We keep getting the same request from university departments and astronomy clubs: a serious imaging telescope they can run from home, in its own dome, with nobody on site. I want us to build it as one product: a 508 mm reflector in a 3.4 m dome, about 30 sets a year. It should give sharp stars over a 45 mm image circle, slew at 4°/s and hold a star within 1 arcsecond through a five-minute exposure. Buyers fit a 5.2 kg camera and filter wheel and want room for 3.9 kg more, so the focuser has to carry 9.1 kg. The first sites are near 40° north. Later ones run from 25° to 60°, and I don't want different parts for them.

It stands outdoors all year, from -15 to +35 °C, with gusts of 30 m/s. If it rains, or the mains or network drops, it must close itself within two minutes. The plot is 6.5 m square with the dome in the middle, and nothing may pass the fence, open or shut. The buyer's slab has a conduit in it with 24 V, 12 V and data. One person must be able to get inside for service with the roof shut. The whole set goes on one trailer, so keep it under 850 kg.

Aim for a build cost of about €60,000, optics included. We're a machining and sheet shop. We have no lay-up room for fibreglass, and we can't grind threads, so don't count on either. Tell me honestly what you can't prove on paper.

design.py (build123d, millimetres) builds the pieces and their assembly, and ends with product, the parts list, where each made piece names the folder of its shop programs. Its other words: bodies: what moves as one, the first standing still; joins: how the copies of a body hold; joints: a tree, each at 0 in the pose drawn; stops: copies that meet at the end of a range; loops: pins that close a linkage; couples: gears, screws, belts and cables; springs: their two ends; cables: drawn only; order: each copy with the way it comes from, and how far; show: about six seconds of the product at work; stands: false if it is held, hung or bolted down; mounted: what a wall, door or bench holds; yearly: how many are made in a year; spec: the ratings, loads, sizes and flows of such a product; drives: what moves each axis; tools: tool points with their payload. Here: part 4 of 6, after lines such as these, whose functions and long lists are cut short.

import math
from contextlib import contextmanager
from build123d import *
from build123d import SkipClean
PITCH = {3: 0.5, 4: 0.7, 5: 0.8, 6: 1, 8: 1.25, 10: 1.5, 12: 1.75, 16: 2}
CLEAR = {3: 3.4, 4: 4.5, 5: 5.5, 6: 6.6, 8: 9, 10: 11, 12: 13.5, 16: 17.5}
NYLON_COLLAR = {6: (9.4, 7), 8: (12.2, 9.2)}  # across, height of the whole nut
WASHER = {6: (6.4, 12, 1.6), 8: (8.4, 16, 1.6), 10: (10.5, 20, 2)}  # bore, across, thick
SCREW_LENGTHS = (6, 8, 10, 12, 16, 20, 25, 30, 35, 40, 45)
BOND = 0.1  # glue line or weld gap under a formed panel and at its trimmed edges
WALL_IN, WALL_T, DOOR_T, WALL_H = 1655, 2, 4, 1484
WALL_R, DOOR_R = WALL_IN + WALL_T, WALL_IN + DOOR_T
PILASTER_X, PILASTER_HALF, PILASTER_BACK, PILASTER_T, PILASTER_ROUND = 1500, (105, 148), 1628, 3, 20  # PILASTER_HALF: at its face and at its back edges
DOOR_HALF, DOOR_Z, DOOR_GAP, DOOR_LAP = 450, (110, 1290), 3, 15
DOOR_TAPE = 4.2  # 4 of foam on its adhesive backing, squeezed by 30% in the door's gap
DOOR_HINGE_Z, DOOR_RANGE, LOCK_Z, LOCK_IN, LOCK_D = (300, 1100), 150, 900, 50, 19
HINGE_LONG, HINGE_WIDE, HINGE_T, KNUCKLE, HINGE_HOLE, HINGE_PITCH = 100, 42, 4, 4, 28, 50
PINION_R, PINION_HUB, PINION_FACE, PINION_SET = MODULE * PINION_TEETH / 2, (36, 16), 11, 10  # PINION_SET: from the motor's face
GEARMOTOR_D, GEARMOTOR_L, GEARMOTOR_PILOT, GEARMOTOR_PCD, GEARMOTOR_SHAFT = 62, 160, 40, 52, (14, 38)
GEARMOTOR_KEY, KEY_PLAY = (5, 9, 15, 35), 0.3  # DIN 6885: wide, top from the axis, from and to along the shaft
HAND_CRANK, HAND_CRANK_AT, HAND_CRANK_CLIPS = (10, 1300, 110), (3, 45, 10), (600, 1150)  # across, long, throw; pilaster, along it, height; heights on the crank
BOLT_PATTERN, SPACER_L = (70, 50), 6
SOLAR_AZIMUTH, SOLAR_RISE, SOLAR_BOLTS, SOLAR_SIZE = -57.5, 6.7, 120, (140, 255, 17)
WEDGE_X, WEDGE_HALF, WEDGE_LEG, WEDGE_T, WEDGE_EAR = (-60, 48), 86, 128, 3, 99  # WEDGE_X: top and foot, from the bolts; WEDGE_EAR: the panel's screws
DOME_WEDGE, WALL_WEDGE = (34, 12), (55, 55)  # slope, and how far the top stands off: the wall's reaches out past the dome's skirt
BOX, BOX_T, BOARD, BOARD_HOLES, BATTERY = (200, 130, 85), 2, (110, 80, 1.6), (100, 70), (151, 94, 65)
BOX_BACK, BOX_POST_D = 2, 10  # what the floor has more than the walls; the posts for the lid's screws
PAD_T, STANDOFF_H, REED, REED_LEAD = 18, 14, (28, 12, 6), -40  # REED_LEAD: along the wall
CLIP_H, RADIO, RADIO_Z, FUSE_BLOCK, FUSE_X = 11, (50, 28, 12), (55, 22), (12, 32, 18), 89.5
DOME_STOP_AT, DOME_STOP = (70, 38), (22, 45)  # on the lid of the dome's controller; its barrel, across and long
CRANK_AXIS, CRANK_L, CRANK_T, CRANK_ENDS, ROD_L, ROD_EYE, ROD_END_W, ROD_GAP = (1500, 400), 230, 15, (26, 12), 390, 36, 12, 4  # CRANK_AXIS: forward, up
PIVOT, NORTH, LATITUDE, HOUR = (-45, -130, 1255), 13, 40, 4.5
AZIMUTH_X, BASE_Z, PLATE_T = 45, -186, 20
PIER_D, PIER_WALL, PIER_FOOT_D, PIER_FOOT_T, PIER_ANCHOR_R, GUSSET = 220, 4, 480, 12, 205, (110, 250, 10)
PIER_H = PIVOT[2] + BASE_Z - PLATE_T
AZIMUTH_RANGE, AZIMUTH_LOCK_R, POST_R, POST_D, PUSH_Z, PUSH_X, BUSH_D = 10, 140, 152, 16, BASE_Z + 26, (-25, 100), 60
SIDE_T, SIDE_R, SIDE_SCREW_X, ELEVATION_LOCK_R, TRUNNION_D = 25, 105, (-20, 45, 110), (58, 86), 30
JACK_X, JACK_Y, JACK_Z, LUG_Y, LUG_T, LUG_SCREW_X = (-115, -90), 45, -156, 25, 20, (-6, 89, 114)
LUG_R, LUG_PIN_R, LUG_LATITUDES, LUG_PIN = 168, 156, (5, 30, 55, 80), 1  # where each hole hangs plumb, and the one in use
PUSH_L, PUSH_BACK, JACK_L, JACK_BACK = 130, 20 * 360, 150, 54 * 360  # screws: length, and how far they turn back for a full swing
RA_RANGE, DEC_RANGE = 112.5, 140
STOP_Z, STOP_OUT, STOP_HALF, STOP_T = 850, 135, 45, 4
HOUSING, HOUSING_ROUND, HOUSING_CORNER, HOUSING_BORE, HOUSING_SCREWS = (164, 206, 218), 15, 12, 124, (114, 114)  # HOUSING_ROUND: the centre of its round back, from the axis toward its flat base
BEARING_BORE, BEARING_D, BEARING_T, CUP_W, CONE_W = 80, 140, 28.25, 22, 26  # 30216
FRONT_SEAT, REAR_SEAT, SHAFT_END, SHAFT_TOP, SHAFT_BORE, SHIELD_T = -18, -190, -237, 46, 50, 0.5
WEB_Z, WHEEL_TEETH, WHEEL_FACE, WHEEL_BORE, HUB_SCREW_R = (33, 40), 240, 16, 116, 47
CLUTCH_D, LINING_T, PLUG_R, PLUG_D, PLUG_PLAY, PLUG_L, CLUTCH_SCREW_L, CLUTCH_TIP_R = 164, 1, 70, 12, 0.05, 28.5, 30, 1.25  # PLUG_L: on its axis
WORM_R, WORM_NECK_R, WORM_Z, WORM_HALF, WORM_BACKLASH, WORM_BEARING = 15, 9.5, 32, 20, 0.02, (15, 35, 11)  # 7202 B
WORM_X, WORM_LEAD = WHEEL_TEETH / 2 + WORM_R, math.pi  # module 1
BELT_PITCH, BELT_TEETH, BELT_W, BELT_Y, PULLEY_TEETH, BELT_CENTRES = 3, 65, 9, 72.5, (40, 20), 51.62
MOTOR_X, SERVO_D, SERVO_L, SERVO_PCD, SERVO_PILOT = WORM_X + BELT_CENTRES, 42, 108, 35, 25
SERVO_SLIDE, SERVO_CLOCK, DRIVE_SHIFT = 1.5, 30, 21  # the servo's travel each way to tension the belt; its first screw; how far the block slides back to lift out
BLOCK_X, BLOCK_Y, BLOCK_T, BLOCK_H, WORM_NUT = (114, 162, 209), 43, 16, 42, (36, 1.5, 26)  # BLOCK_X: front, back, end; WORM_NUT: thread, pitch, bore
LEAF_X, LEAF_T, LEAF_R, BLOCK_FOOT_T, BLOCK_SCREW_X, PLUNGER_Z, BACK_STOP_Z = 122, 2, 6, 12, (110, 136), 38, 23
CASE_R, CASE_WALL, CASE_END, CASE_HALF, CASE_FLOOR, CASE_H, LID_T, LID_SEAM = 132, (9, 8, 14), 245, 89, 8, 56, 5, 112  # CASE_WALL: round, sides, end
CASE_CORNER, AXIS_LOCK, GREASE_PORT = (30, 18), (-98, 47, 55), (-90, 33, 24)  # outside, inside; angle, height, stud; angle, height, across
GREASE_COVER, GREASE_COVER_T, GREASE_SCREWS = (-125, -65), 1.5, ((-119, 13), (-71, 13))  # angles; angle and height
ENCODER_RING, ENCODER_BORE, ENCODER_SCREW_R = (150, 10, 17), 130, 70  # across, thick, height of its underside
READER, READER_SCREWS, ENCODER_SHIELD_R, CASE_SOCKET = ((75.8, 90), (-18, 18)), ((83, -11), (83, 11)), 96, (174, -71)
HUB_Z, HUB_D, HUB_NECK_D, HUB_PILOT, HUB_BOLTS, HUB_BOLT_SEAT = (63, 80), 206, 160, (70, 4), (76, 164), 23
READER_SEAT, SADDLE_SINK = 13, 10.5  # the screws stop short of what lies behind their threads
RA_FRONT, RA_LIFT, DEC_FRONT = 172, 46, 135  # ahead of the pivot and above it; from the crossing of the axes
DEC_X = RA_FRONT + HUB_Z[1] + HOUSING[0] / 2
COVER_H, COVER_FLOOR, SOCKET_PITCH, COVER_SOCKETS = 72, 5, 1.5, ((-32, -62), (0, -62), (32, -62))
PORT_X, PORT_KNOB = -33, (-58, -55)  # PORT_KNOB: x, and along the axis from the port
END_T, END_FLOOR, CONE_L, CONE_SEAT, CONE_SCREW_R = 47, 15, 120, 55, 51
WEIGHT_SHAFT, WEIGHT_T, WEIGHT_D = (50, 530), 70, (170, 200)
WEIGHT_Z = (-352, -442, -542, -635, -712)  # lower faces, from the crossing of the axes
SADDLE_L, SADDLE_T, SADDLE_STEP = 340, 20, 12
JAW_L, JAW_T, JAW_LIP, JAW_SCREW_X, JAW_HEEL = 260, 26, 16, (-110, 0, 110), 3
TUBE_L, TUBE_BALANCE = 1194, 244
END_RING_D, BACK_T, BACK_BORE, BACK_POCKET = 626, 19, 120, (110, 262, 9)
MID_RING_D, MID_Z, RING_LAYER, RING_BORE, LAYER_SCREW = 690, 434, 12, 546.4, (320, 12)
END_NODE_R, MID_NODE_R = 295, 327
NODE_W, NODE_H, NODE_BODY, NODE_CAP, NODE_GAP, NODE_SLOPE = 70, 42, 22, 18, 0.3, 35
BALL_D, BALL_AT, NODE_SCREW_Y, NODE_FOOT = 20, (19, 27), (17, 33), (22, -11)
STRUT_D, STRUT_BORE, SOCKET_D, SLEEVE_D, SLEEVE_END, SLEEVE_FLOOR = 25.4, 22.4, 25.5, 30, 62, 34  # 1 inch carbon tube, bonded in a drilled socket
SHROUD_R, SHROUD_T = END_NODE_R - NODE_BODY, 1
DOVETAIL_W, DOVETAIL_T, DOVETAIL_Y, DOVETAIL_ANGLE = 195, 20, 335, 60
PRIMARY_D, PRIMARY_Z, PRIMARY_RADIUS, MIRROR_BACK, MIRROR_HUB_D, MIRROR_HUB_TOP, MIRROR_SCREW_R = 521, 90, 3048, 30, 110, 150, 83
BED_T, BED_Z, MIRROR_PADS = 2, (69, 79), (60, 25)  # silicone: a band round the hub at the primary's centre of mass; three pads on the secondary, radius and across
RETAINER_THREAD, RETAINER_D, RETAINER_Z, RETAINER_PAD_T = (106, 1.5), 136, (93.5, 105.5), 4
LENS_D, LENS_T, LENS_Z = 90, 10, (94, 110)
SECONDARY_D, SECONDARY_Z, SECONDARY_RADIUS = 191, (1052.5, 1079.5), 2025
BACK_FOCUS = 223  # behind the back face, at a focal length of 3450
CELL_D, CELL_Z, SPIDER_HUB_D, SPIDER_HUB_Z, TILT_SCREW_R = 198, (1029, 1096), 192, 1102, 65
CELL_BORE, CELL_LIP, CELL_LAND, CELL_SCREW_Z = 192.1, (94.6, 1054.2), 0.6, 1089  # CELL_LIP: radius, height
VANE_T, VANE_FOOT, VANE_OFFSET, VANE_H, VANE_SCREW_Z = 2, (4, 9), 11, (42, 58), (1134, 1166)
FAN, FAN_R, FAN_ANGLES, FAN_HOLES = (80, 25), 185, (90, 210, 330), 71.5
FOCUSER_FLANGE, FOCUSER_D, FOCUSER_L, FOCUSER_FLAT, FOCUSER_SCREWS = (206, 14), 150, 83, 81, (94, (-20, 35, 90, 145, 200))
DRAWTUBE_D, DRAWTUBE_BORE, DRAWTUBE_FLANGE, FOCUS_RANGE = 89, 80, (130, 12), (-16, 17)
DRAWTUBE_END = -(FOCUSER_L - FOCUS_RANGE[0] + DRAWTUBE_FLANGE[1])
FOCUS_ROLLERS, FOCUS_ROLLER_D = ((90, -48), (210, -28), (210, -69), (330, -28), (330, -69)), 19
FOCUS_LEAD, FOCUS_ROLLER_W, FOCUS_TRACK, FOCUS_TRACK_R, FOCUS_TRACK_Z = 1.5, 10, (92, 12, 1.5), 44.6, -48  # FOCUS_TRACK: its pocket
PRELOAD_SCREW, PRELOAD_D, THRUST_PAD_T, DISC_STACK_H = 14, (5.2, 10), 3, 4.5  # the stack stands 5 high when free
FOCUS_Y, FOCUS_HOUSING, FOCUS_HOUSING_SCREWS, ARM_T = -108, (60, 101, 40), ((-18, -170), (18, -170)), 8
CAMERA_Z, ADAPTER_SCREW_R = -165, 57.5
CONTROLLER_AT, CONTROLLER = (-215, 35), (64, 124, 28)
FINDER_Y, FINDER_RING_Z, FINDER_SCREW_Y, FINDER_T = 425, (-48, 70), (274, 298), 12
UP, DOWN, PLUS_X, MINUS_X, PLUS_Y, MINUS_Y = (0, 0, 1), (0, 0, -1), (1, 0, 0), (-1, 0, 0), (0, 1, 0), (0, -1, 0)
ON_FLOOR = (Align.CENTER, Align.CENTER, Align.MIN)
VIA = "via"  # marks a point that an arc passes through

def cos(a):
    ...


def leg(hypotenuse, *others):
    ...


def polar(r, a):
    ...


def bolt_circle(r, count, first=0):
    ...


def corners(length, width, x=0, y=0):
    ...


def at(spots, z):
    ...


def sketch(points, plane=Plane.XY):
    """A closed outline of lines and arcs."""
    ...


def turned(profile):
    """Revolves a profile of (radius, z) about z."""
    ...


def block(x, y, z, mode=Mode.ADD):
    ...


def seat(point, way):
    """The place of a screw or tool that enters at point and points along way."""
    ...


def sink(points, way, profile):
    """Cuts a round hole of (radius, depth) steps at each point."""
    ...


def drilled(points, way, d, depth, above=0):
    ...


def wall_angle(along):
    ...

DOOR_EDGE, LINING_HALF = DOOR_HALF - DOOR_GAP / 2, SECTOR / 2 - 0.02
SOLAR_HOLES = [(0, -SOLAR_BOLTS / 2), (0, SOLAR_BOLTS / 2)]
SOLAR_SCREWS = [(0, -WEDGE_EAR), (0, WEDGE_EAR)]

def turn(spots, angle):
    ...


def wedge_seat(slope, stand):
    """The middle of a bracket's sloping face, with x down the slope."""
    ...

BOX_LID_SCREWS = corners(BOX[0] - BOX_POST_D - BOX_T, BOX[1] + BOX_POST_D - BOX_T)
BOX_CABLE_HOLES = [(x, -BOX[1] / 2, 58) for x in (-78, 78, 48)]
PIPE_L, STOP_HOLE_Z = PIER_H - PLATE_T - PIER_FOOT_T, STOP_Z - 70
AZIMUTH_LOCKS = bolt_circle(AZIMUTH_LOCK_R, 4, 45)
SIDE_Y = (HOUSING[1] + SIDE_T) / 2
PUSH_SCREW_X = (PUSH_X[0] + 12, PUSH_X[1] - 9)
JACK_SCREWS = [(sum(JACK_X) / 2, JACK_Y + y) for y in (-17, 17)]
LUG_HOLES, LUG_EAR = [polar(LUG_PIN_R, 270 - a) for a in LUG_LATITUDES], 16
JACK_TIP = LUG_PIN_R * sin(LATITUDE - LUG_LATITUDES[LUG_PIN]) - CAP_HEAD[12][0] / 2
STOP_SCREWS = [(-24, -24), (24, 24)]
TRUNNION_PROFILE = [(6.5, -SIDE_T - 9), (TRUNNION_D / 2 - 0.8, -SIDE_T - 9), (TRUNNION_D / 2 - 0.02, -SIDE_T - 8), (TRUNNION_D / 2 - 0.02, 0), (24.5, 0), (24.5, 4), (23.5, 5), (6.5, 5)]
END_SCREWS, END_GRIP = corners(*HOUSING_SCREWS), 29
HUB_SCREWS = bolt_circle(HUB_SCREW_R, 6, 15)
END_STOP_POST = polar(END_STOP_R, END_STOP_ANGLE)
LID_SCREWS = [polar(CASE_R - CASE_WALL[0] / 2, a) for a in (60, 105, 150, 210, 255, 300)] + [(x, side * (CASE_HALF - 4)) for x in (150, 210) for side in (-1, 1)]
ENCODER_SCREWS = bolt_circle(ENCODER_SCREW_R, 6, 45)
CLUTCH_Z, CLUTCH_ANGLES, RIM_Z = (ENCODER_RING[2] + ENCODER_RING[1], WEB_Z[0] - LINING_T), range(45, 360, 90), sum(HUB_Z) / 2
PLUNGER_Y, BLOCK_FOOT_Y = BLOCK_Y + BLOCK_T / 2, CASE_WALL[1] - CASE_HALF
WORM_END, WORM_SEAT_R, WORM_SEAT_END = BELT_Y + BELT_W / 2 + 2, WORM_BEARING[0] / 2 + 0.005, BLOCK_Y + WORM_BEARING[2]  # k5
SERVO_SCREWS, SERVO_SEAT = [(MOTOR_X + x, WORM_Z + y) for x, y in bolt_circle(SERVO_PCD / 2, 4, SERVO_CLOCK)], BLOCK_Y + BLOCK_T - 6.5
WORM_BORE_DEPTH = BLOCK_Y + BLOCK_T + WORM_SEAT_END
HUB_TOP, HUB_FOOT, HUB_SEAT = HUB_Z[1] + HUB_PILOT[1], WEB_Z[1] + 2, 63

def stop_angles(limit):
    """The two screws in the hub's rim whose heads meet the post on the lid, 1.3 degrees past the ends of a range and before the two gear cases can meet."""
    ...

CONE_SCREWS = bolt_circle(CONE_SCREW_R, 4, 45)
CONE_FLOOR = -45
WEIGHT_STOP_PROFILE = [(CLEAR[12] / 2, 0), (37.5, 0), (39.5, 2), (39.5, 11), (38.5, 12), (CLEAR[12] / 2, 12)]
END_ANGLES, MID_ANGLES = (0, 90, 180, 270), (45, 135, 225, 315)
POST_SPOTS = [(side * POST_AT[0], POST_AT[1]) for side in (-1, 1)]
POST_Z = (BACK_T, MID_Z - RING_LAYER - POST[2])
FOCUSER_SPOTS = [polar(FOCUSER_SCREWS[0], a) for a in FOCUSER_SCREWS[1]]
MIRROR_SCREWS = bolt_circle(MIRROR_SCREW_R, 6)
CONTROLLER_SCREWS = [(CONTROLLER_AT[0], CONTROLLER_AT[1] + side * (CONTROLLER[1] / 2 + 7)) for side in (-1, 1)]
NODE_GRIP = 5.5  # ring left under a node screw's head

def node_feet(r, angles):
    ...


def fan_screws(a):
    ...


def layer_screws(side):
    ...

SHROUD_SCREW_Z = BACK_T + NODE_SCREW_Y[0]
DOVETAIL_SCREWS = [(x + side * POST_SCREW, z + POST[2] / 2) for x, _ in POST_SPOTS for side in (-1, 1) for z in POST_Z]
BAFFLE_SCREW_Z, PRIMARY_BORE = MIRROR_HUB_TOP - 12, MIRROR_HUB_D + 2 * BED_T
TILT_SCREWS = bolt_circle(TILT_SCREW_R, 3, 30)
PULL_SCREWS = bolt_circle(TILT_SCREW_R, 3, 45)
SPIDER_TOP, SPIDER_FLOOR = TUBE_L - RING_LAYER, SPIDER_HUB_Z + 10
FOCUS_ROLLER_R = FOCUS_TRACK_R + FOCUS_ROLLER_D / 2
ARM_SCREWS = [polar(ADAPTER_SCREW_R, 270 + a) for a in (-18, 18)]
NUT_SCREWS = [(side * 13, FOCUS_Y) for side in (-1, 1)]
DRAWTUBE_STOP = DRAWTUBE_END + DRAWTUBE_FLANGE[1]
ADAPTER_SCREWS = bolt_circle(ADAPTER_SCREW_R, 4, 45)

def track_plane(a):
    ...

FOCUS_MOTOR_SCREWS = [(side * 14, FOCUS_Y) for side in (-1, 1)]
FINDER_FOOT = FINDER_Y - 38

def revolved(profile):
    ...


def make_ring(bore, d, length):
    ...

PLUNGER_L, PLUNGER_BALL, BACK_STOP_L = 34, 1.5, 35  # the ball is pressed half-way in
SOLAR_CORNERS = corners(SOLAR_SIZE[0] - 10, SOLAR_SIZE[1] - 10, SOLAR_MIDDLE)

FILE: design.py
def make_encoder_ring():
    with BuildPart() as part:
        add(make_ring(ENCODER_BORE, *ENCODER_RING[:2]))
        sink(at(ENCODER_SCREWS, 0), UP, [(3.25, 0), (3.25, 2.5), (CLEAR[3] / 2, 2.5), (CLEAR[3] / 2, ENCODER_RING[1])])
    return part.part


def make_encoder_reader():
    with BuildPart() as part:
        block(*READER, (CASE_FLOOR, CASE_FLOOR + 18))
        sink(at(READER_SCREWS, CASE_FLOOR + 18), DOWN, [(3.25, 0), (3.25, 18 - READER_SEAT), (CLEAR[3] / 2, 18 - READER_SEAT), (CLEAR[3] / 2, 18)])
    return part.part


PULLEY_R = [n * BELT_PITCH / (2 * math.pi) for n in PULLEY_TEETH]
BELT_LEAN = math.degrees(math.asin((PULLEY_R[0] - PULLEY_R[1]) / BELT_CENTRES))
BELT_RUN, BELT_LAND, PULLEY_HUB = BELT_CENTRES * cos(BELT_LEAN), 0.38, (-14.5, -6.5)
BELT_WRAP = math.radians(180 - 2 * BELT_LEAN) * PULLEY_R[1]
PULLEY_PHASE = (90 - BELT_LEAN + 180 / PULLEY_TEETH[0], 90 - BELT_LEAN + math.degrees((BELT_RUN - BELT_PITCH / 2) / PULLEY_R[1]))  # a groove's angle on each


def belt_point(s, out):
    """The point s along the pitch line, clockwise from the top of the large pulley, and out beyond that line."""
    large, small = PULLEY_R
    if s < BELT_RUN:
        return turn([(s, large + out)], -BELT_LEAN)[0]
    if s < BELT_RUN + BELT_WRAP:
        x, y = polar(small + out, 90 - BELT_LEAN - math.degrees((s - BELT_RUN) / small))
        return (x + BELT_CENTRES, y)
    if s < 2 * BELT_RUN + BELT_WRAP:
        return turn([(2 * BELT_RUN + BELT_WRAP - s, -large - out)], BELT_LEAN)[0]
    return polar(large + out, BELT_LEAN - 90 - math.degrees((s - 2 * BELT_RUN - BELT_WRAP) / large))


def make_belt():
    ends = (0, BELT_RUN, BELT_RUN + BELT_WRAP / 2, BELT_RUN + BELT_WRAP, 2 * BELT_RUN + BELT_WRAP)
    back = [(*belt_point(s, 0.8), VIA) if k == 2 else belt_point(s, 0.8) for k, s in enumerate(ends)] + [(-PULLEY_R[0] - 0.8, 0, VIA)]
    tooth = ((-0.85, 0.03), (-0.45, -0.95), (0.45, -0.95), (0.85, 0.03))
    with BuildPart() as part:
        extrude(sketch(back), BELT_W / 2, both=True)
        extrude(sketch([belt_point((k + 0.5) * BELT_PITCH + s, out - BELT_LAND) for k in range(BELT_TEETH) for s, out in tooth]), BELT_W, both=True, mode=Mode.SUBTRACT)
    return part.part


def make_pulley(k, bore):
    """Only the small one has flanges; the belt slides onto the large one from its end."""
    r, hub, half = PULLEY_R[k] - BELT_LAND, (12, 9)[k], BELT_W / 2 + 1
    rim = [(r + 3, PULLEY_HUB[1]), (r + 3, -half), (r, -half), (r, half), (r + 3, half), (r + 3, half + 1), (bore / 2, half + 1)] if k else [(hub, -half), (r, -half), (r, half), (bore / 2, half)]
    with BuildPart() as part:
        turned([(bore / 2, PULLEY_HUB[0]), (hub, PULLEY_HUB[0]), *[(hub, PULLEY_HUB[1])] * k, *rim])
        groove = sketch([(r + 0.2, -1.05), (r - 1.15, -0.55), (r - 1.15, 0.55), (r + 0.2, 1.05)])
        with PolarLocations(0, PULLEY_TEETH[k], PULLEY_PHASE[k]):
            add(extrude(groove, half, both=True, mode=Mode.PRIVATE), mode=Mode.SUBTRACT)
        drilled([(0, 0, sum(PULLEY_HUB) / 2)], (PLUS_Y, MINUS_X)[k], 4, hub)
    return part.part


def sag(radius, r):
    return radius - math.copysign(leg(radius, r), radius)


def make_primary():
    with BuildPart() as part:
        r, bore = PRIMARY_D / 2, PRIMARY_BORE / 2
        edge = PRIMARY_Z + sag(PRIMARY_RADIUS, r)
        turned([(bore, MIRROR_BACK), (95, MIRROR_BACK), (r, edge - 16), (r, edge + 1), (bore, edge + 1)])
        add(ball(-PRIMARY_RADIUS, PRIMARY_Z), mode=Mode.SUBTRACT)
    return part.part


def make_secondary():
    with BuildPart() as part:
        vertex, back = SECONDARY_Z
        turned([(0, vertex - 1), (SECONDARY_D / 2, vertex - 1), (SECONDARY_D / 2, back), (0, back)])
        add(ball(-SECONDARY_RADIUS, vertex), mode=Mode.INTERSECT)
    return part.part


def ball(radius, vertex):
    """The sphere of an optical face that crosses the axis at z = vertex; a plus radius bulges forward."""
    return Sphere(abs(radius), rotation=(90, 0, 0), mode=Mode.PRIVATE).moved(Pos(0, 0, vertex - radius))


def make_lens(rear, front):
    """Inside a flat land, each face is a cap of a sphere."""
    with BuildPart() as part:
        Cylinder(LENS_D / 2, LENS_T, align=ON_FLOOR)
        for z, radius, outward in sorted(((0, rear, -1), (LENS_T, front, 1)), key=lambda face: -face[1] * face[2]):
            cap = ball(radius, z + sag(radius, LENS_D / 2 - 4)).split(Plane.XY.offset(z), Keep.TOP if radius > 0 else Keep.BOTTOM)
            add(cap, mode=Mode.ADD if radius * outward > 0 else Mode.SUBTRACT)
    return part.part


def make_fan():
    with BuildPart() as part:
        with BuildSketch():
            RectangleRounded(FAN[0], FAN[0], 4)
            Circle(FAN[0] / 2 - 2, mode=Mode.SUBTRACT)
            Circle(16)
            with PolarLocations(27, 7):
                Rectangle(24, 7, rotation=10)
        extrude(amount=FAN[1])
        drilled(at(corners(FAN_HOLES, FAN_HOLES), 0), UP, CLEAR[4], FAN[1])
    return part.part


FOCUS_FACE = 4 - FOCUS_HOUSING[2]
FOCUS_COLLAR = DRAWTUBE_END - FOCUS_RANGE[1]


def make_focus_motor():
    with BuildPart() as part:
        turned([(4.05, FOCUS_FACE), (18, FOCUS_FACE), (18, -4), (0, -4), (0, FOCUS_FACE + 10.2), (6, FOCUS_FACE + 10.2), (6, FOCUS_FACE + 4), (4.05, FOCUS_FACE + 4)])
        drilled([(x, 0, FOCUS_FACE) for x, _ in FOCUS_MOTOR_SCREWS], UP, 3, 7)
    return part.part


def make_focus_screw():
    return revolved([(0, FOCUS_COLLAR - 4), (6, FOCUS_COLLAR - 4), (6, FOCUS_COLLAR), (4, FOCUS_COLLAR), (4, FOCUS_FACE + 4.1), (5.9, FOCUS_FACE + 4.1), (5.9, FOCUS_FACE + 10.1), (0, FOCUS_FACE + 10.1)])


def make_focus_nut():
    with BuildPart() as part:
        block((-19, 19), (-8, 8), (DRAWTUBE_END, DRAWTUBE_STOP))
        drilled([(0, 0, DRAWTUBE_END)], UP, 8.1, DRAWTUBE_FLANGE[1])
        drilled([(x, 0, DRAWTUBE_END) for x, _ in NUT_SCREWS], UP, 4, DRAWTUBE_FLANGE[1])
    return part.part


def make_filter_wheel():
    with BuildPart() as part:
        with Locations((0, -62, CAMERA_Z - 15)):
            Cylinder(152, 30)
        with Locations((0, -160, CAMERA_Z - 50)):
            Cylinder(22, 40)
        drilled([(0, 0, CAMERA_Z)], DOWN, 66, 30)
        drilled(at(ADAPTER_SCREWS, CAMERA_Z), DOWN, 4, 10)
    return part.part


def make_camera():
    with BuildPart() as part:
        with BuildSketch(Plane.XY.offset(CAMERA_Z - 30)):
            RectangleRounded(150, 150, 20)
        extrude(amount=-18)
        with BuildSketch(Plane.XY.offset(CAMERA_Z - 48)):
            with Locations((0, 8)):
                RectangleRounded(178, 205, 16)
        extrude(amount=-42)
        drilled([(0, 0, CAMERA_Z - 30)], DOWN, 60, BACK_FOCUS + CAMERA_Z - 30)  # down to the sensor
    return part.part


def make_camera_cooler():
    with BuildPart() as part:
        block((-70, 70), (-62, 78), (CAMERA_Z - 112, CAMERA_Z - 90))
        drilled(at(corners(66, 66, 0, 8), CAMERA_Z - 112), UP, 56, 8)
    return part.part


def make_focus_controller():
    with BuildPart() as part:
        wide, long, high = CONTROLLER
        with BuildSketch():
            RectangleRounded(wide, long, 6)
        extrude(amount=-high)
        block((-15, 15), (-long / 2 - 14, long / 2 + 14), (-3, 0))
        drilled([(0, side * (long / 2 + 7), 0) for side in (-1, 1)], DOWN, CLEAR[4], 3)
    return part.part


def make_finder():
    return revolved([(0, -112), (11, -112), (11, -72), (16, -66), (16, 88), (22, 96), (22, 135), (19, 135), (19, 120), (0, 120)])


# ---------------------------------------------------------------- Putting it together
# Screws and studs in tapped holes take thread locker. Panel joints, rails, and bolts through wall, shell and head beam, are bedded in sealant
# ASA is glued only to ASA. It is held to aluminium by bolts in slots, under wide washers, done up snug so that it can slide.
PLACES, STANDARD, BODIES, JOINS, JOINTS, COUPLES, ORDER = {}, {}, {"ground": []}, [], [], [], []
NOW = {"frame": Location(), "body": "ground", "steps": ORDER}


@contextmanager
def within(place=Location(), body=None):
    """Places and ways are given in this frame, and what is put moves with this body."""
    before = dict(NOW)
    NOW.update(frame=NOW["frame"] * place, body=body or NOW["body"])
    yield
    NOW.update(frame=before["frame"], body=before["body"])


def point(p):
    return [round(v, 3) for v in (NOW["frame"] * Pos(*p)).position]


def direction(way):
    return [round(v, 6) for v in (NOW["frame"] * Pos(*way)).position - NOW["frame"].position]


def step(names, way=UP, travel=100, path=None, **more):
    move = {"path": [direction(leg) for leg in path]} if path else {"from": direction(way), "travel": travel}
    NOW["steps"].append({"put": list(names), **(more if "in_place" in more else {**move, **more})})


@contextmanager
def group(name, way=UP, travel=100, path=None):
    """Built on the bench, and then put as one."""
    outer, NOW["steps"] = NOW["steps"], []
    yield
    outer.append({"group": name, "steps": NOW["steps"]})
    NOW["steps"] = outer
    step([f"@{name}"], way, travel, path)


def copy(name, place=Location(), body=None):
    PLACES.setdefault(name, []).append(NOW["frame"] * place)
    name = f"{name}-{len(PLACES[name])}"
    BODIES.setdefault(body or NOW["body"], []).append(name)
    return name


def copies(piece, name):
    return [place * piece for place in PLACES[name]]


def join(kind, one, *others):
    JOINS.extend([one, other, kind] for other in others)


def put(name, place=Location(), way=UP, travel=100, body=None, path=None, **joins):
    """Puts one copy, and joins it: glue=[...], weld=[...], press=[...]."""
    one = copy(name, place, body)
    step([one], way, travel, path)
    for kind, others in joins.items():
        join(kind, one, *others)
    return one


def fasten(name, points, way, travel, body=None, out=None):
    """Puts a part that goes in along way at each point. Where that way is walled in, it comes from the side: out is one move, or a list of them."""
    names, back = [copy(name, seat(p, way), body) for p in points], -Vector(way)
    step(names, tuple(back), travel, out and [tuple(back * travel), *(out if isinstance(out, list) else [out])])
    return names


def screws(m, length, points, way, kind="Cap", out=None):
    name = f"{kind} screw M{m}x{length}"
    STANDARD[name] = f"{dict(Cap='ISO4762', Button='ISO7380', Set='ISO4026')[kind]} M{m}x{length}"
    return fasten(name, points, way, length + 2, out=out)


def nuts(m, points, way, out=None):
    """way is that of their screws."""
    STANDARD[f"Nyloc nut M{m}"] = f"ISO7040 M{m}"
    return fasten(f"Nyloc nut M{m}", points, tuple(-Vector(way)), 14, out=out)


def washers(m, points, way, out=None, wide=False):
    STANDARD[f"Washer M{m}"] = f"ISO7089 M{m}"
    return fasten("Wide washer" if wide else f"Washer M{m}", points, way, 18, out=out)


def along(p, way, distance):
    return tuple(Vector(p) + Vector(way) * distance)


def bolts(m, points, way, grip, washer=0, out=None, wide=False):
    """Plastic takes washers: the first lies under the nut, a second under the head."""
    t, back = WASHER[m][2], tuple(-Vector(way))
    if washer == 2:
        washers(m, points, way, out, wide)
    screws(m, next(n for n in SCREW_LENGTHS if n >= grip + NYLON_COLLAR[m][1] + washer * t + 0.5), [along(p, back, t * (washer == 2)) for p in points], way, out=out)
    if washer:
        washers(m, [along(p, way, grip) for p in points], back, out, wide)
    nuts(m, [along(p, way, grip + t * (washer > 0)) for p in points], way, out)


def washer_screws(m, length, points, way, kind="Cap", out=None, wide=False):
    washers(m, points, way, out, wide)
    screws(m, length, [along(p, way, -WASHER[m][2]) for p in points], way, kind, out)


def joint(name, on, p=(0, 0, 0), axis=UP, kind="hinge", **more):
    """The body that it moves has the joint's name."""
    JOINTS.append({"name": name, "type": kind, "on": on, "moves": name, "at": point(p), "axis": direction(axis), **more})


def couple(follows, drive, between, **more):
    COUPLES.append({"follows": follows, "drive": drive, "between": between, **more})


def facing(origin, x, z):
    return Location(Plane(origin, x, z))


def radial(a):
    return (*polar(1, a), 0)


UPRIGHT = Rot(90, 0, 0)  # stands a flat piece up: its y becomes z
MOTORS, STOPS, FRAMES = {}, [], {}


# ---- Pier and polar base
BASE = Pos(*PIVOT) * Rot(0, 0, NORTH)
POLAR = BASE * Rot(0, -LATITUDE, 0)
RA_UNIT = POLAR * facing((RA_FRONT, 0, RA_LIFT), DOWN, PLUS_X)
DEC_UNIT = POLAR * Pos(0, 0, RA_LIFT) * Rot(HOUR, 0, 0) * Pos(DEC_X, 0, DEC_FRONT)
TUBE = DEC_UNIT * facing((-TUBE_BALANCE, 0, HUB_Z[1] + SADDLE_T + DOVETAIL_Y), PLUS_Y, PLUS_X)
PIER = BASE * Pos(AZIMUTH_X, 0, -PIVOT[2])


def put_pier():
    foot = put("Pier foot")
    pipe = put("Pier pipe", Pos(0, 0, PIER_FOOT_T), weld=[foot])
    for a in END_ANGLES:
        put("Gusset", Rot(0, 0, a) * Pos(PIER_D / 2, 0, PIER_FOOT_T) * UPRIGHT, radial(a), 140, weld=[foot, pipe])
    top = put("Pier top", Pos(0, 0, PIER_H - PLATE_T), weld=[pipe])
    with within(facing((0, 0, STOP_Z), MINUS_X, PLUS_Y)):
        bracket = put("Stop bracket", travel=160, weld=[pipe])
        for side, unit in ((1, "Radio"), (-1, "Stop transmitter")):
            put(unit, facing((side * (STOP_HALF + STOP_T / 2), 0, STOP_OUT - 20), PLUS_Y, (side, 0, 0)), (side, 0, 0), 90, glue=[bracket])
        put("Stop button", Pos(0, 0, STOP_OUT), travel=120)
        screws(4, 10, at(STOP_SCREWS, STOP_OUT + 6), DOWN)
    put("Pier grommet", seat((0, PIER_D / 2 - 0.3, STOP_HOLE_Z), MINUS_Y), PLUS_Y, 20)
    put("Centre bush", Pos(0, 0, PIER_H - PLATE_T), press=[top])
    for side in (-1, 1):
        put("Azimuth post", Pos(0, side * POST_R, PIER_H - PLATE_T), press=[top])
    return top


def put_base(top):
    with group("base", travel=100):
        put("Base plate", Pos(0, 0, BASE_Z - PLATE_T))
        plates = [put("Side plate", Pos(0, side * SIDE_Y, 0) * UPRIGHT) for side in (-1, 1)]
        screws(10, 30, [(x, side * SIDE_Y, BASE_Z - 9) for x in SIDE_SCREW_X for side in (-1, 1)], UP)
        for side in (-1, 1):
            put("Push block", Pos(0, side * POST_R, 0))
        screws(6, 25, [(x, side * POST_R, BASE_Z - 13) for x in PUSH_SCREW_X for side in (-1, 1)], UP)
        put("Jack block")
        screws(8, 30, at(JACK_SCREWS, BASE_Z - 11), UP)
    for k, (name, side) in enumerate((("near push screw", -1), ("far push screw", 1))):
        head = (AZIMUTH_X - POST_D / 2 - PUSH_L, side * POST_R, PUSH_Z)
        knob, = fasten("Push knob", [head], PLUS_X, PUSH_L, name)
        # Drawn where it bears on its post; to turn the base it goes 27 further in while the other backs off
        joint(name, "azimuth", head, PLUS_X, "screw", pitch=PITCH[10], range=[-45 * 360, 0], comes_out=True)
        STOPS.append({"joint": name, "at": 0, "between": [knob, f"Azimuth post-{k + 1}"]})
    for x, y in AZIMUTH_LOCKS:
        under = (AZIMUTH_X + x, y, BASE_Z - 2 * PLATE_T)
        clamp = washers(10, [under], UP, (x, y, 0))
        screws(10, 40, [along(under, DOWN, WASHER[10][2])], UP, out=(x, y, 0))
    joint("azimuth", "ground", (AZIMUTH_X, 0, BASE_Z), range=[-AZIMUTH_RANGE, AZIMUTH_RANGE], holds_by=[clamp[0], top], after={"near push screw": -PUSH_BACK, "far push screw": -PUSH_BACK})
    return plates


def put_trunnions(plates):
    for side in (-1, 1):
        way, face = (0, -side, 0), side * (SIDE_Y + SIDE_T / 2)
        fasten("Trunnion", [(0, face, 0)], way, 50)
        fasten("Elevation knob", [(0, face + side * TRUNNION_PROFILE[-1][1], 0)], way, 70)
        locks = [(x, face, z) for x, z in (polar(r, LATITUDE) for r in ELEVATION_LOCK_R)]
        clamp = washers(10, locks, way)
        screws(10, 45, [along(p, way, -WASHER[10][2]) for p in locks], way)
    head = (JACK_TIP - JACK_L, JACK_Y, JACK_Z)
    fasten("Jack screw", [head], PLUS_X, JACK_L + 10, "jack screw")
    # The jack bears at every latitude; the six clamps hold the head while the lug's screw is moved to its next hole
    joint("jack screw", "azimuth", head, PLUS_X, "screw", pitch=PITCH[16], range=[-70 * 360, int((JACK_X[0] - head[0]) / PITCH[16] * 360)], comes_out=True, after={"elevation": 7})
    joint("elevation", "azimuth", axis=MINUS_Y, range=[-LATITUDE, 90 - LATITUDE], holds_by=[clamp[0], plates[1]], after={"jack screw": -JACK_BACK, "right ascension": -90 - HOUR})


# ---- Axis unit
def put_worm_drive(axis, fixed, wheel):
    worm_body, rotor = f"{axis} worm", f"{axis} motor"
    on_worm, on_motor = [Pos(x, 0, WORM_Z) * Rot(-90, 0, 0) for x in (WORM_X, MOTOR_X)]
    with group(f"{axis} drive", path=[(DRIVE_SHIFT, 0, 0), (0, 0, 70)]):
        put("Worm block")
        with group(f"{axis} worm set", PLUS_Y, WORM_BORE_DEPTH + 10):
            worm = put("Worm", on_worm, body=worm_body)
            for side, z in ((-1, -WORM_SEAT_END), (1, BLOCK_Y)):
                inner, outer = copy("Worm bearing inner", on_worm * Pos(0, 0, z), worm_body), copy("Worm bearing outer", on_worm * Pos(0, 0, z))
                step([inner, outer], (0, side, 0), 50)
                join("press", inner, worm)
        put("Worm nut", on_worm * Pos(0, 0, WORM_SEAT_END), PLUS_Y, 40)
        MOTORS[axis] = [copy("Servo", on_motor * Pos(0, 0, BLOCK_Y) * Rot(0, 0, 45 - SERVO_CLOCK)), copy("Servo shaft", on_motor * Pos(0, 0, BLOCK_Y), rotor)]
        step(MOTORS[axis], path=[(0, -40, 0), (60, 0, 0)])
        screws(4, 16, [(x, SERVO_SEAT, z) for x, z in SERVO_SCREWS], MINUS_Y)
        pulleys, hub = [], BELT_Y + sum(PULLEY_HUB) / 2
        with within(on_worm, worm_body):
            pulleys.append(put("Worm pulley", Pos(0, 0, BELT_Y), travel=30))
            screws(4, 6, [(0, 10.5, hub)], MINUS_Y, "Set")
        with within(on_motor, rotor):
            pulleys.append(put("Motor pulley", Pos(0, 0, BELT_Y), travel=30))
            screws(4, 6, [(-9, 0, hub)], PLUS_X, "Set", (0, 80, 0))
        belt = copy("Belt", on_worm * Pos(0, 0, BELT_Y))
        step([belt], in_place="wound")  # over the small pulley first, with the servo slid in
    washer_screws(8, 20, [(x, -CASE_HALF, WORM_Z) for x in BLOCK_SCREW_X], PLUS_Y)
    fasten("Spring plunger", [(BLOCK_X[2] + PLUNGER_BALL + PLUNGER_L, PLUNGER_Y, PLUNGER_Z)], MINUS_X, PLUNGER_L + 6)
    screws(6, BACK_STOP_L, [(BLOCK_X[2] + 0.1 + BACK_STOP_L, PLUNGER_Y, BACK_STOP_Z)], MINUS_X, "Set")  # the back stop, kept at its setting by a nylon patch on its thread
    joint(worm_body, fixed, (WORM_X, 0, WORM_Z), PLUS_Y)
    joint(rotor, fixed, (MOTOR_X, 0, WORM_Z), PLUS_Y)
    couple(worm_body, axis, [worm, wheel], ratio=-WHEEL_TEETH)
    couple(rotor, worm_body, pulleys[::-1], belt=belt)

def put_axis_unit(axis, kind, angle, limit):
    """The housing is on the present body; shaft, wheel and hub stand turned by angle."""
    fixed, turned_by = NOW["body"], Rot(0, 0, angle)

    def put_bearing(place, way):
        cup, cone = copy("Bearing cup", place), copy("Bearing cone", place, axis)
        step([cup, cone], way, 70)
        join("press", cup, body)
        return cone

    body = put(f"{kind} housing")
    cone = put_bearing(Pos(0, 0, FRONT_SEAT), UP)
    case = put(f"{kind} gear case")
    screws(8, 25, at(END_SCREWS, CASE_FLOOR), DOWN)
    put("Encoder shield", glue=[case])
    put("Encoder reader")
    screws(3, 20, at(READER_SCREWS, CASE_FLOOR + READER_SEAT), DOWN)
    fasten("Socket", [(*CASE_SOCKET, 0)], UP, 20)
    with group(f"{axis} shaft", travel=310), within(turned_by, axis):
        shaft = put("Axis shaft", press=[cone])
        put("Clutch lining", Pos(0, 0, CLUTCH_Z[1]), travel=30, glue=[shaft])
        put("Encoder ring", Pos(0, 0, ENCODER_RING[2]), DOWN, 280)
        screws(3, 12, at(ENCODER_SCREWS, ENCODER_RING[2] + 2.5), UP)
    rear = Pos(0, 0, REAR_SEAT) * Rot(180, 0, 0)
    put_bearing(rear, DOWN)
    put("Grease shield", rear, DOWN, 40, axis)
    put("Shaft nut", rear * Pos(0, 0, BEARING_T + SHIELD_T), DOWN, 40, axis)
    wheel = put("Worm wheel", turned_by, body=axis)
    with group(f"{axis} lid"), within(Pos(0, 0, CASE_H)):
        cover = put("Gear lid")
        put("Hub seal", Pos(0, 0, LID_T), travel=20, glue=[cover])
        put("Rod spacer", Pos(*END_STOP_POST, LID_T), travel=20)
        bolts(8, [(*END_STOP_POST, LID_T + ROD_GAP)], DOWN, LID_T + ROD_GAP)
    screws(4, 12, [p for p in at(LID_SCREWS, CASE_H + LID_T) if p[0] < LID_SEAM], DOWN, "Button")
    with within(turned_by, axis):
        put("Axis hub")
        screws(8, 35, at(HUB_SCREWS, HUB_SEAT), DOWN)
        for a in CLUTCH_ANGLES:
            put("Clutch plug", Rot(0, 0, a) * Pos(PLUG_R, 0, WEB_Z[1]), travel=60)
            tip = PLUG_R + WEB_Z[1] + PLUG_L - RIM_Z + CLUTCH_TIP_R
            fasten("Clutch screw", [(*polar(tip + CLUTCH_SCREW_L, a), RIM_Z)], radial(a + 180), 40)
        for a in stop_angles(limit):
            screws(8, 12, [(*polar(HUB_D / 2, a), RIM_Z)], radial(a + 180))
    put_worm_drive(axis, fixed, wheel)
    put("Drive lid", Pos(0, 0, CASE_H))
    screws(4, 12, [p for p in at(LID_SCREWS, CASE_H + LID_T) if p[0] > LID_SEAM], DOWN, "Button")
    joint(axis, fixed, range=[-limit - angle, limit - angle])


def put_mount():
    with within(PIER):
        top = put_pier()
    with within(BASE, "azimuth"):
        plates = put_base(top)
    with within(POLAR, "elevation"), group("polar unit", travel=450):
        with within(POLAR.inverse() * RA_UNIT):
            put_axis_unit("right ascension", "Polar", HOUR, RA_RANGE)
            put("Grease cover", way=radial(sum(GREASE_COVER) / 2))
            for a, z in GREASE_SCREWS:
                screws(4, 10, [(*polar(CASE_R + BOND + GREASE_COVER_T, a), z)], radial(a + 180), "Button")
            with within(Pos(0, 0, -HOUSING[2] - COVER_H)):
                with group("servo controller", DOWN, 60):
                    put("Rear cover")
                    put("Board", Pos(0, 0, COVER_FLOOR + 5))
                    screws(3, 6, at(corners(*BOARD_HOLES), COVER_FLOOR + 5 + BOARD[2]), DOWN)
                    fasten("Socket", at(COVER_SOCKETS, 0), UP, 20)
                screws(8, 45, at(END_SCREWS, COVER_H - END_GRIP), UP)
        put("Jack lug", Pos(0, LUG_Y, 0) * UPRIGHT, DOWN)
        screws(8, 30, [(x, LUG_Y, RA_LIFT - HOUSING[0] / 2 - LUG_EAR) for x in LUG_SCREW_X], UP, out=(0, 120, 0))
        screws(12, 20, [(x, LUG_Y + LUG_T / 2, z) for x, z in [LUG_HOLES[LUG_PIN]]], MINUS_Y)
    with within(BASE, "elevation"):
        put_trunnions(plates)
    with within(DEC_UNIT, "right ascension"):
        with group("declination unit", PLUS_X, 100):
            put_axis_unit("declination", "Dec", 0, DEC_RANGE)
            fasten("Lock knob", [(*polar(HUB_NECK_D / 2 + 1 + AXIS_LOCK[2], AXIS_LOCK[0]), AXIS_LOCK[1])], radial(AXIS_LOCK[0] + 180), 70)  # eased off
        screws(10, 120, [(HUB_BOLT_SEAT, y, z - DEC_FRONT) for z, y in corners(*HUB_BOLTS)], MINUS_X)
        with within(Pos(0, -HOUSING[1] / 2, -DEC_FRONT) * UPRIGHT), group("port cover"):
            put("Port cover")
            put("Port grommet", Pos(PORT_X, 0, 3), travel=20)
        fasten("Cover knob", [(PORT_KNOB[0], -HOUSING[1] / 2 - 3, PORT_KNOB[1] - DEC_FRONT)], PLUS_Y, 30)
        put_counterweights()
        with within(Pos(0, 0, HUB_Z[1]), "declination"):
            put("Saddle")
            screws(10, 25, at(corners(*HUB_BOLTS), SADDLE_T - SADDLE_SINK), DOWN)
    with within(TUBE, "declination"), group("tube", PLUS_Y, 200):
        put_tube()
    with within(DEC_UNIT * Pos(0, 0, HUB_Z[1]), "declination"):
        for side in (1, -1):
            put("Jaw", Rot(0, 0, 90 - 90 * side) * Pos(0, DOVETAIL_W / 2, 0), (0, side, 0))
            screws(8, 40, [(x, side * (DOVETAIL_W / 2 + JAW_T), SADDLE_T / 2) for x in JAW_SCREW_X], (0, -side, 0))


def put_counterweights():
    end = -HOUSING[2] - END_T
    bottom = end + CONE_SEAT - CONE_L - WEIGHT_SHAFT[1]
    with group("weight arm", DOWN, 60), within(Pos(0, 0, end)):
        put("Weight cone")
        put("Weight shaft", Pos(0, 0, bottom - end), DOWN)
        screws(16, 45, [(0, 0, CONE_FLOOR)], DOWN)
        put("End plate")
        screws(8, 25, at(CONE_SCREWS, END_FLOOR - 8.5), DOWN)
    screws(8, 45, at(END_SCREWS, -HOUSING[2] - END_GRIP), UP)
    for k, z in enumerate(WEIGHT_Z):
        with within(Pos(0, 0, z - DEC_FRONT) * Rot(0, 0, -90)):
            put("Large weight" if k else "Small weight", way=DOWN, travel=z - DEC_FRONT - bottom + WEIGHT_T + 10)
            screws(10, 25, [(WEIGHT_SHAFT[0] / 2 + 25, 0, WEIGHT_T / 2)], MINUS_X)
    put("Weight stop", Pos(0, 0, bottom - WEIGHT_STOP_PROFILE[-1][1]), DOWN)
    screws(12, 35, [(0, 0, bottom - WEIGHT_STOP_PROFILE[-1][1])], UP)


# ---- Optical tube
TRUSS = (((END_NODE_R, END_ANGLES, BACK_T, 1), (MID_NODE_R, MID_ANGLES, MID_Z - RING_LAYER, -1)), ((MID_NODE_R, MID_ANGLES, MID_Z + RING_LAYER, 1), (END_NODE_R, END_ANGLES, SPIDER_TOP, -1)))


def node_place(r, a, z, up):
    return facing((*polar(r, a), z), radial(a + 90 * up), radial(a))


def strut_balls(bay, a, side):
    """The two balls of the strut that leaves the rear node at angle a to that side."""
    (r0, _, z0, _), (r1, _, z1, _) = TRUSS[bay]
    return [(node_place(r, b, z, up) * Pos(side * BALL_AT[0], BALL_AT[1], 0)).position for r, b, z, up in ((r0, a, z0, 1), (r1, a + 45 * side, z1, -1))]


STRUT_L = [round((b - a).length - 2 * SLEEVE_FLOOR - 0.5, 1) for a, b in (strut_balls(bay, 0, 1) for bay in (0, 1))]


def put_nodes(r, angles, z, up):
    for a in angles:
        put("Node", node_place(r, a, z, up), (0, 0, up))
    screws(6, 16, at(node_feet(r, angles), z - up * NODE_GRIP), (0, 0, up))


def put_struts(bay):
    for a in TRUSS[bay][0][1]:
        for side in (-1, 1):
            rear, front = strut_balls(bay, a, side)
            length = (front - rear).length
            with group(f"strut {bay} {a} {side}", radial(a + 22.5 * side), 70), within(seat(rear, rear - front)):
                tube = put(("Short strut", "Long strut")[bay], Pos(0, 0, (length - STRUT_L[bay]) / 2))
                put("Strut end", way=DOWN, travel=40, glue=[tube])
                put("Strut end", Pos(0, 0, length) * Rot(180, 0, 0), UP, 40, glue=[tube])


def put_caps(r, angles, z, up, name="Node cap"):
    for a in angles:
        with within(node_place(r, a, z, up)):
            put(name, travel=60)
            screws(5, 25, [(0, y, NODE_CAP - 5.5) for y in NODE_SCREW_Y], DOWN)


def put_optics():
    with group("primary", travel=500):
        hub = put("Mirror hub")
        put("Rear lens", Pos(0, 0, LENS_Z[0]))
        put("Lens spacer")
        put("Front lens", Pos(0, 0, LENS_Z[1]))
        primary = put("Primary mirror", travel=140)
        bed = copy("Mirror bed", Pos(0, 0, BED_Z[0]))
        step([bed], in_place="poured")  # on a backing cord, with the mirror centred by shims
        join("glue", bed, hub, primary)
        put("Retainer pad", Pos(0, 0, RETAINER_Z[0] - RETAINER_PAD_T))
        put("Mirror retainer")
    screws(6, 20, at(MIRROR_SCREWS, 8), UP)  # from behind, so that the mirror lifts out on its hub
    baffle = put("Lower baffle")
    for a in FAN_ANGLES:
        screws(5, 10, [(*polar(LENS_D / 2 + 9.85, a), BAFFLE_SCREW_Z)], radial(a + 180), "Set", (0, 0, MID_Z + 100))
    put("Upper baffle", glue=[baffle])


def put_secondary():
    with group("secondary", travel=220):
        cell = put("Secondary cell")
        pads = [put("Mirror pad", Pos(x, y, SECONDARY_Z[1]), DOWN, glue=[cell]) for x, y in bolt_circle(MIRROR_PADS[0], 3, FAN_ANGLES[0] + 15)]
        put("Secondary mirror", way=DOWN, glue=pads)
        put("Secondary baffle", way=DOWN)
        for a in FAN_ANGLES:
            screws(4, 12, [(*polar(CELL_D / 2, a), CELL_SCREW_Z)], radial(a + 180), "Button")
        put("Spider hub")
        screws(6, 20, at(TILT_SCREWS, CELL_Z[1] + 20), DOWN)
        screws(6, 25, at(PULL_SCREWS, SPIDER_FLOOR), DOWN)
        for a in END_ANGLES:
            put("Vane", Rot(0, 0, a), radial(a))
            screws(5, 12, [(*polar(SPIDER_HUB_D / 2 + VANE_FOOT[0], a), z) for z in VANE_SCREW_Z], radial(a + 180), "Button")
    for a in END_ANGLES:
        screws(5, 12, [(*polar(SHROUD_R - VANE_FOOT[0], a), SPIDER_TOP - y) for y in NODE_SCREW_Y], radial(a), "Button")


def put_focuser():
    with group("focuser", DOWN, 40):
        body = put("Focuser body")
        rollers = []
        for k, (a, z) in enumerate(FOCUS_ROLLERS):
            with within(facing((*polar(FOCUS_ROLLER_R, a), z), radial(a), radial(a + 90))):
                inner, outer = copy("Focus bearing inner", Pos(0, 0, -FOCUS_ROLLER_W / 2)), copy("Focus bearing outer", Pos(0, 0, 0.1 - FOCUS_ROLLER_W / 2), f"focus roller {k + 1}")
                step([inner, outer], PLUS_X, 70)
                put("Focus pin", Pos(0, 0, -20), UP, 130, press=[inner, body] if k else [inner])
                if not k:
                    spots = [(3, 0, side * PRELOAD_SCREW) for side in (-1, 1)]
                    fasten("Thrust pad", spots, MINUS_X, 25)
                    fasten("Disc spring stack", [along(p, PLUS_X, THRUST_PAD_T) for p in spots], MINUS_X, 25)
                    screws(12, 10, [along(p, PLUS_X, THRUST_PAD_T + DISC_STACK_H + 10) for p in spots], MINUS_X, "Set")
                joint(f"focus roller {k + 1}", "declination")
                rollers.append(outer)
    screws(6, 20, at(FOCUSER_SPOTS, 6.5 - FOCUSER_FLANGE[1]), UP)
    with group("drawtube", DOWN), within(body="focus"):
        tube = put("Drawtube")
        tracks = {a: put("Focus track", Location(track_plane(a)), radial(a), 40, glue=[tube]) for a in FAN_ANGLES}
    for k, (roller, (a, _)) in enumerate(zip(rollers, FOCUS_ROLLERS)):
        couple(f"focus roller {k + 1}", "focus", [roller, tracks[a]], friction=True)
    with group("focus drive", DOWN, 60):
        put("Focus housing")
        place = Pos(0, FOCUS_Y, 0)
        motor, screw, nut = copy("Focus motor", place), copy("Focus screw", place, "focus screw"), copy("Focus nut", place, "focus")
        step([motor, screw, nut], path=[(0, 0, FOCUS_HOUSING[2]), (0, 60, 0)])
        screws(3, 10, at(FOCUS_MOTOR_SCREWS, -FOCUS_HOUSING[2]), UP)
    screws(4, 40, at(FOCUS_HOUSING_SCREWS, 8 - FOCUS_HOUSING[2]), UP)
    MOTORS["focus"] = [motor, screw]
    joint("focus", "declination", (0, 0, DRAWTUBE_END), DOWN, "slide", range=list(FOCUS_RANGE))
    joint("focus screw", "declination", (0, FOCUS_Y, FOCUS_FACE))
    couple("focus screw", "focus", [screw, nut], ratio=360 / FOCUS_LEAD, unit=True)
    STOPS.extend({"joint": "focus", "at": end, "between": pair} for end, pair in zip(FOCUS_RANGE, ([tube, body], [nut, screw])))
    with within(body="focus"):
        put("Focus arm", Pos(0, 0, DRAWTUBE_END - ARM_T), DOWN)
        screws(4, 16, at(ARM_SCREWS + NUT_SCREWS, DRAWTUBE_END - ARM_T), UP)
        with group("camera", DOWN, 60):
            step([copy(name) for name in ("Filter wheel", "Camera", "Camera cooler")])
            put("Camera adapter")
            screws(4, 16, at(ADAPTER_SCREWS, CAMERA_Z + 8), DOWN)
        for a in FAN_ANGLES:
            screws(6, 25, [(*polar(DRAWTUBE_BORE / 2 + 24.97, a), DRAWTUBE_END + 6)], radial(a + 180), "Set")


def put_finder():
    with group("finder", DOWN, 200):
        put("Finder stalk", facing((0, 0, 0), UP, MINUS_X))
        for z in FINDER_RING_Z:
            put("Finder ring", Pos(0, FINDER_Y, z), PLUS_Y)
        screws(5, 25, [(0, FINDER_FOOT - 14, z) for z in FINDER_RING_Z], PLUS_Y)
        put("Finder", Pos(0, FINDER_Y, 0), travel=220)
        for a in FAN_ANGLES:
            x, y = polar(38, a)
            fasten("Thumb screw", [(x, FINDER_Y + y, z) for z in FINDER_RING_Z], radial(a + 180), 25)
    screws(5, 35, [(0, y, -22) for y in FINDER_SCREW_Y], UP)


def put_tube():
    put("Back plate")
    put_nodes(*TRUSS[0][0])
    for x, y in POST_SPOTS:
        put("Dovetail post", Pos(x, y, POST_Z[0]))
    screws(8, 30, at(POST_SPOTS, 9), UP)
    put("Shroud", travel=80)
    for a in END_ANGLES:
        screws(5, 8, [(*polar(SHROUD_R - SHROUD_T - 0.04, a), SHROUD_SCREW_Z)], radial(a), "Button", (0, 0, MID_Z + 100))
    with group("middle ring", travel=80):
        for (ring, _), place in zip((TRUSS[1], TRUSS[0][::-1]), (Pos(0, 0, MID_Z), Pos(0, 0, MID_Z) * Rot(0, 180, 0))):
            with group(f"ring layer {ring[3]}", (0, 0, ring[3])):
                put("Middle ring", place)
                put_nodes(*ring)
        for side in (-1, 1):
            screws(6, 20, at(layer_screws(side), MID_Z - side * RING_LAYER), (0, 0, side))
        for x, y in POST_SPOTS:
            put("Dovetail post", Pos(x, y, POST_Z[1]), DOWN)
        screws(8, 45, at(POST_SPOTS, MID_Z + RING_LAYER), DOWN)
    put_struts(0)
    for ring in TRUSS[0]:
        put_caps(*ring)
    with within(facing((0, -DOVETAIL_Y, 0), MINUS_X, PLUS_Y)):
        put("Dovetail", way=DOWN)
        screws(6, 25, at(DOVETAIL_SCREWS, 7), UP)
    put_optics()
    put_struts(1)
    put_caps(*TRUSS[1][0])
    r, angles, z, up = TRUSS[1][1]
    for a in angles:
        put("Front node", node_place(r, a, z, up), path=[tuple(Vector(radial(a)) * -40), (0, 0, 60)])
    put_caps(r, angles, z, up, "Front node cap")
    put_secondary()
    put("Front ring", Pos(0, 0, z))
    screws(6, 16, at(node_feet(r, angles), z + NODE_GRIP), DOWN)
    for a in FAN_ANGLES:
        put("Fan", Rot(0, 0, a) * Pos(FAN_R, 0, -FAN[1]), DOWN)
        screws(4, 35, at(fan_screws(a), -FAN[1]), UP)
    put("Focus controller", Pos(*CONTROLLER_AT, 0), DOWN)
    screws(4, 12, at(CONTROLLER_SCREWS, -3), UP)
    put_finder()
    put_focuser()


# ---- Boxes and solar panels: z points out of the wall or shell, whose inner and outer radii are given
FUSE_Z = BOX_T + 2 * (PAD_T + 2)


def put_spacers(inner):
    """Gives the height of the back of the box or bracket that stands on them."""
    step([copy("Spacer", Pos(x, y, inner - SPACER_L)) for x, y in corners(*BOLT_PATTERN)], DOWN, 200)
    return inner - SPACER_L


def put_box(name, inner, outer, battery):
    face = put_spacers(inner) - BOX_BACK
    inside = Pos(0, 0, face) * Rot(0, 180, 0)
    with within(inside), group(f"{name} box", travel=300):
        box = put("Box")
        for p in BOX_CABLE_HOLES:
            put("Grommet", seat(p, PLUS_Y), MINUS_Y, 20)
        if not battery:
            for unit, z in zip(("Radio", "Stop receiver") if name == "dome controller" else ("Radio",), RADIO_Z):
                put(unit, facing((0, -BOX[1] / 2, z), PLUS_X, MINUS_Y), MINUS_Y, 20, glue=[box])
    bolts(6, at(corners(*BOLT_PATTERN), face - BOX_T), UP, outer - face + BOX_T, washer=2)
    with within(inside):
        FRAMES[name] = NOW["frame"]
        if battery:
            pad = put("Battery pad", Pos(0, 0, BOX_T), glue=[box])
            nest = put("Battery nest", Pos(0, 0, BOX_T + PAD_T + 2), glue=[pad])
            put("Fuse block", Pos(FUSE_X, 0, FUSE_Z), glue=[nest])
            put("Battery", Pos(0, 0, BOX_T + PAD_T))
        else:
            put("Board", Pos(0, 0, STANDOFF_H))
            fasten("Board screw", at(corners(*BOARD_HOLES), STANDOFF_H + BOARD[2]), DOWN, 12)
        if name == "dome controller":
            with group("stop lid", travel=60):
                put("Stop lid")
                put("Dome stop button", Pos(*DOME_STOP_AT, BOX[2] + BOX_T), travel=60)
                put("Button nut", Pos(*DOME_STOP_AT, BOX[2] - 3), DOWN, 60)
        else:
            put("Box lid", travel=60)
        fasten("Lid screw", at(BOX_LID_SCREWS, BOX[2] + BOX_T), DOWN, 12)


def put_solar(name, inner, outer, panel=True, packing=1):
    """x points down. packing: washers behind the bracket, which leave room for a grommet."""
    face, (bracket, wedge) = leg(outer, SOLAR_BOLTS / 2 - 6), ("Wall solar bracket", WALL_WEDGE) if "wall" in name else ("Solar bracket", DOME_WEDGE)
    for _ in range(packing):
        washers(6, at(SOLAR_HOLES, face), DOWN)
        face += WASHER[6][2]
    with within(Pos(0, 0, face)):
        FRAMES[name], back = (NOW["frame"], NOW["frame"] * wedge_seat(*wedge)), leg(inner, SOLAR_BOLTS / 2 + 6) - face
        put(bracket)
        washer_screws(6, 25, at(SOLAR_HOLES, WEDGE_T), DOWN, out=(0, 0, 160))
        washers(6, at(SOLAR_HOLES, back), UP, (120, 0, 0))
        nuts(6, at(SOLAR_HOLES, back - WASHER[6][2]), DOWN, (120, 0, 0))
        with within(wedge_seat(*wedge)):
            if panel:
                unit = [copy("Solar frame"), copy("Solar cells")] + [copy("Solar corner", Pos(x, y, 0)) for x, y in SOLAR_CORNERS]
                step(unit)
                join("glue", *unit)  # it is sold so: cells sealed into the frame, corner caps clipped on
            else:
                put("Rain sensor")
            screws(4, 12, at(SOLAR_SCREWS, -4), UP)


def put_pinion(name, axis, on, t, spin=0):
    """With its gear motor, which is under a plate that lies on z = 0."""
    rotor = f"{axis} pinion"
    MOTORS[axis] = [copy(name), copy(f"{name} shaft", Rot(0, 0, spin), rotor)]
    step(MOTORS[axis], DOWN, 60)
    screws(5, next(n for n in SCREW_LENGTHS if n >= t + 8), at(bolt_circle(GEARMOTOR_PCD / 2, 4, 45), t), DOWN)
    joint(rotor, on)
    with within(Rot(0, 0, spin) * Pos(0, 0, PINION_SET), rotor):
        pinion = put("Pinion", travel=40)
        screws(4, 8, [(GEARMOTOR_KEY[1] + 8, 0, PINION_HUB[1] / 2)], MINUS_X, "Set")
    return pinion


# ---- Wall
def on_wall(distance, z, x=PLUS_Y):
    return Rot(0, 0, wall_angle(distance)) * facing((0, 0, z), x, PLUS_X)


def put_door(panel):
    edge, spread = wall_angle(DOOR_EDGE), math.degrees(math.atan(HINGE_HOLE / (DOOR_R + KNUCKLE)))
    pin = polar(math.hypot(DOOR_R + KNUCKLE, HINGE_HOLE), edge)
    for side, z in zip((-1, 1), (DOOR_Z[0], DOOR_Z[1] - DOOR_TAPE)):
        put("Sill seal", Pos(0, 0, z), PLUS_X, glue=[panel])
        put("Jamb seal", Rot(0, 0, side * wall_angle(DOOR_HALF - DOOR_TAPE / 2)), PLUS_X, glue=[panel])
    put("Door", way=PLUS_X, body="door")
    with within(on_wall(LOCK_IN - DOOR_HALF, LOCK_Z) * Pos(0, 0, DOOR_R) * Rot(0, 0, -90), "door"):
        step([copy("Lock barrel"), copy("Lock cam", body="lock")], DOWN, 60)
        put("Lock nut", travel=40)
        joint("lock", "door", holds_by="hand")  # it stops itself after a quarter turn, and its cam can be turned from inside
    for z in DOOR_HINGE_Z:
        leaves = [facing((*pin, z), (0, 0, -side), radial(edge + side * spread)) for side in (1, -1)]
        step([copy("Fixed leaf", leaves[0]), copy("Moving leaf", leaves[1], "door")], radial(edge))
        for place, body, layers in zip(leaves, ("ground", "door"), (DOOR_T + BOND + WALL_T, DOOR_T)):
            with within(place, body):
                bolts(6, [(k * HINGE_PITCH / 2, HINGE_HOLE, HINGE_T - KNUCKLE) for k in (-1, 1)], DOWN, HINGE_T + layers + 0.02, washer=1)
    joint("door", "ground", (*pin, 0), range=[0, DOOR_RANGE], holds_by="hand", after={"lock": 90})


def put_hand_crank(pilaster):
    """It hangs beside the door."""
    with within(Pos(PILASTER_X, *HAND_CRANK_AT[1:])), group("hand crank", MINUS_X, 200):
        crank = put("Hand crank", Pos(-CLIP_H, 0, 0) * Rot(0, 0, -95))
        for z in HAND_CRANK_CLIPS:
            put("Tool clip", facing((0, 0, z), UP, MINUS_X), UP, HAND_CRANK[1] - z + 20, clamp=[crank], glue=[pilaster])
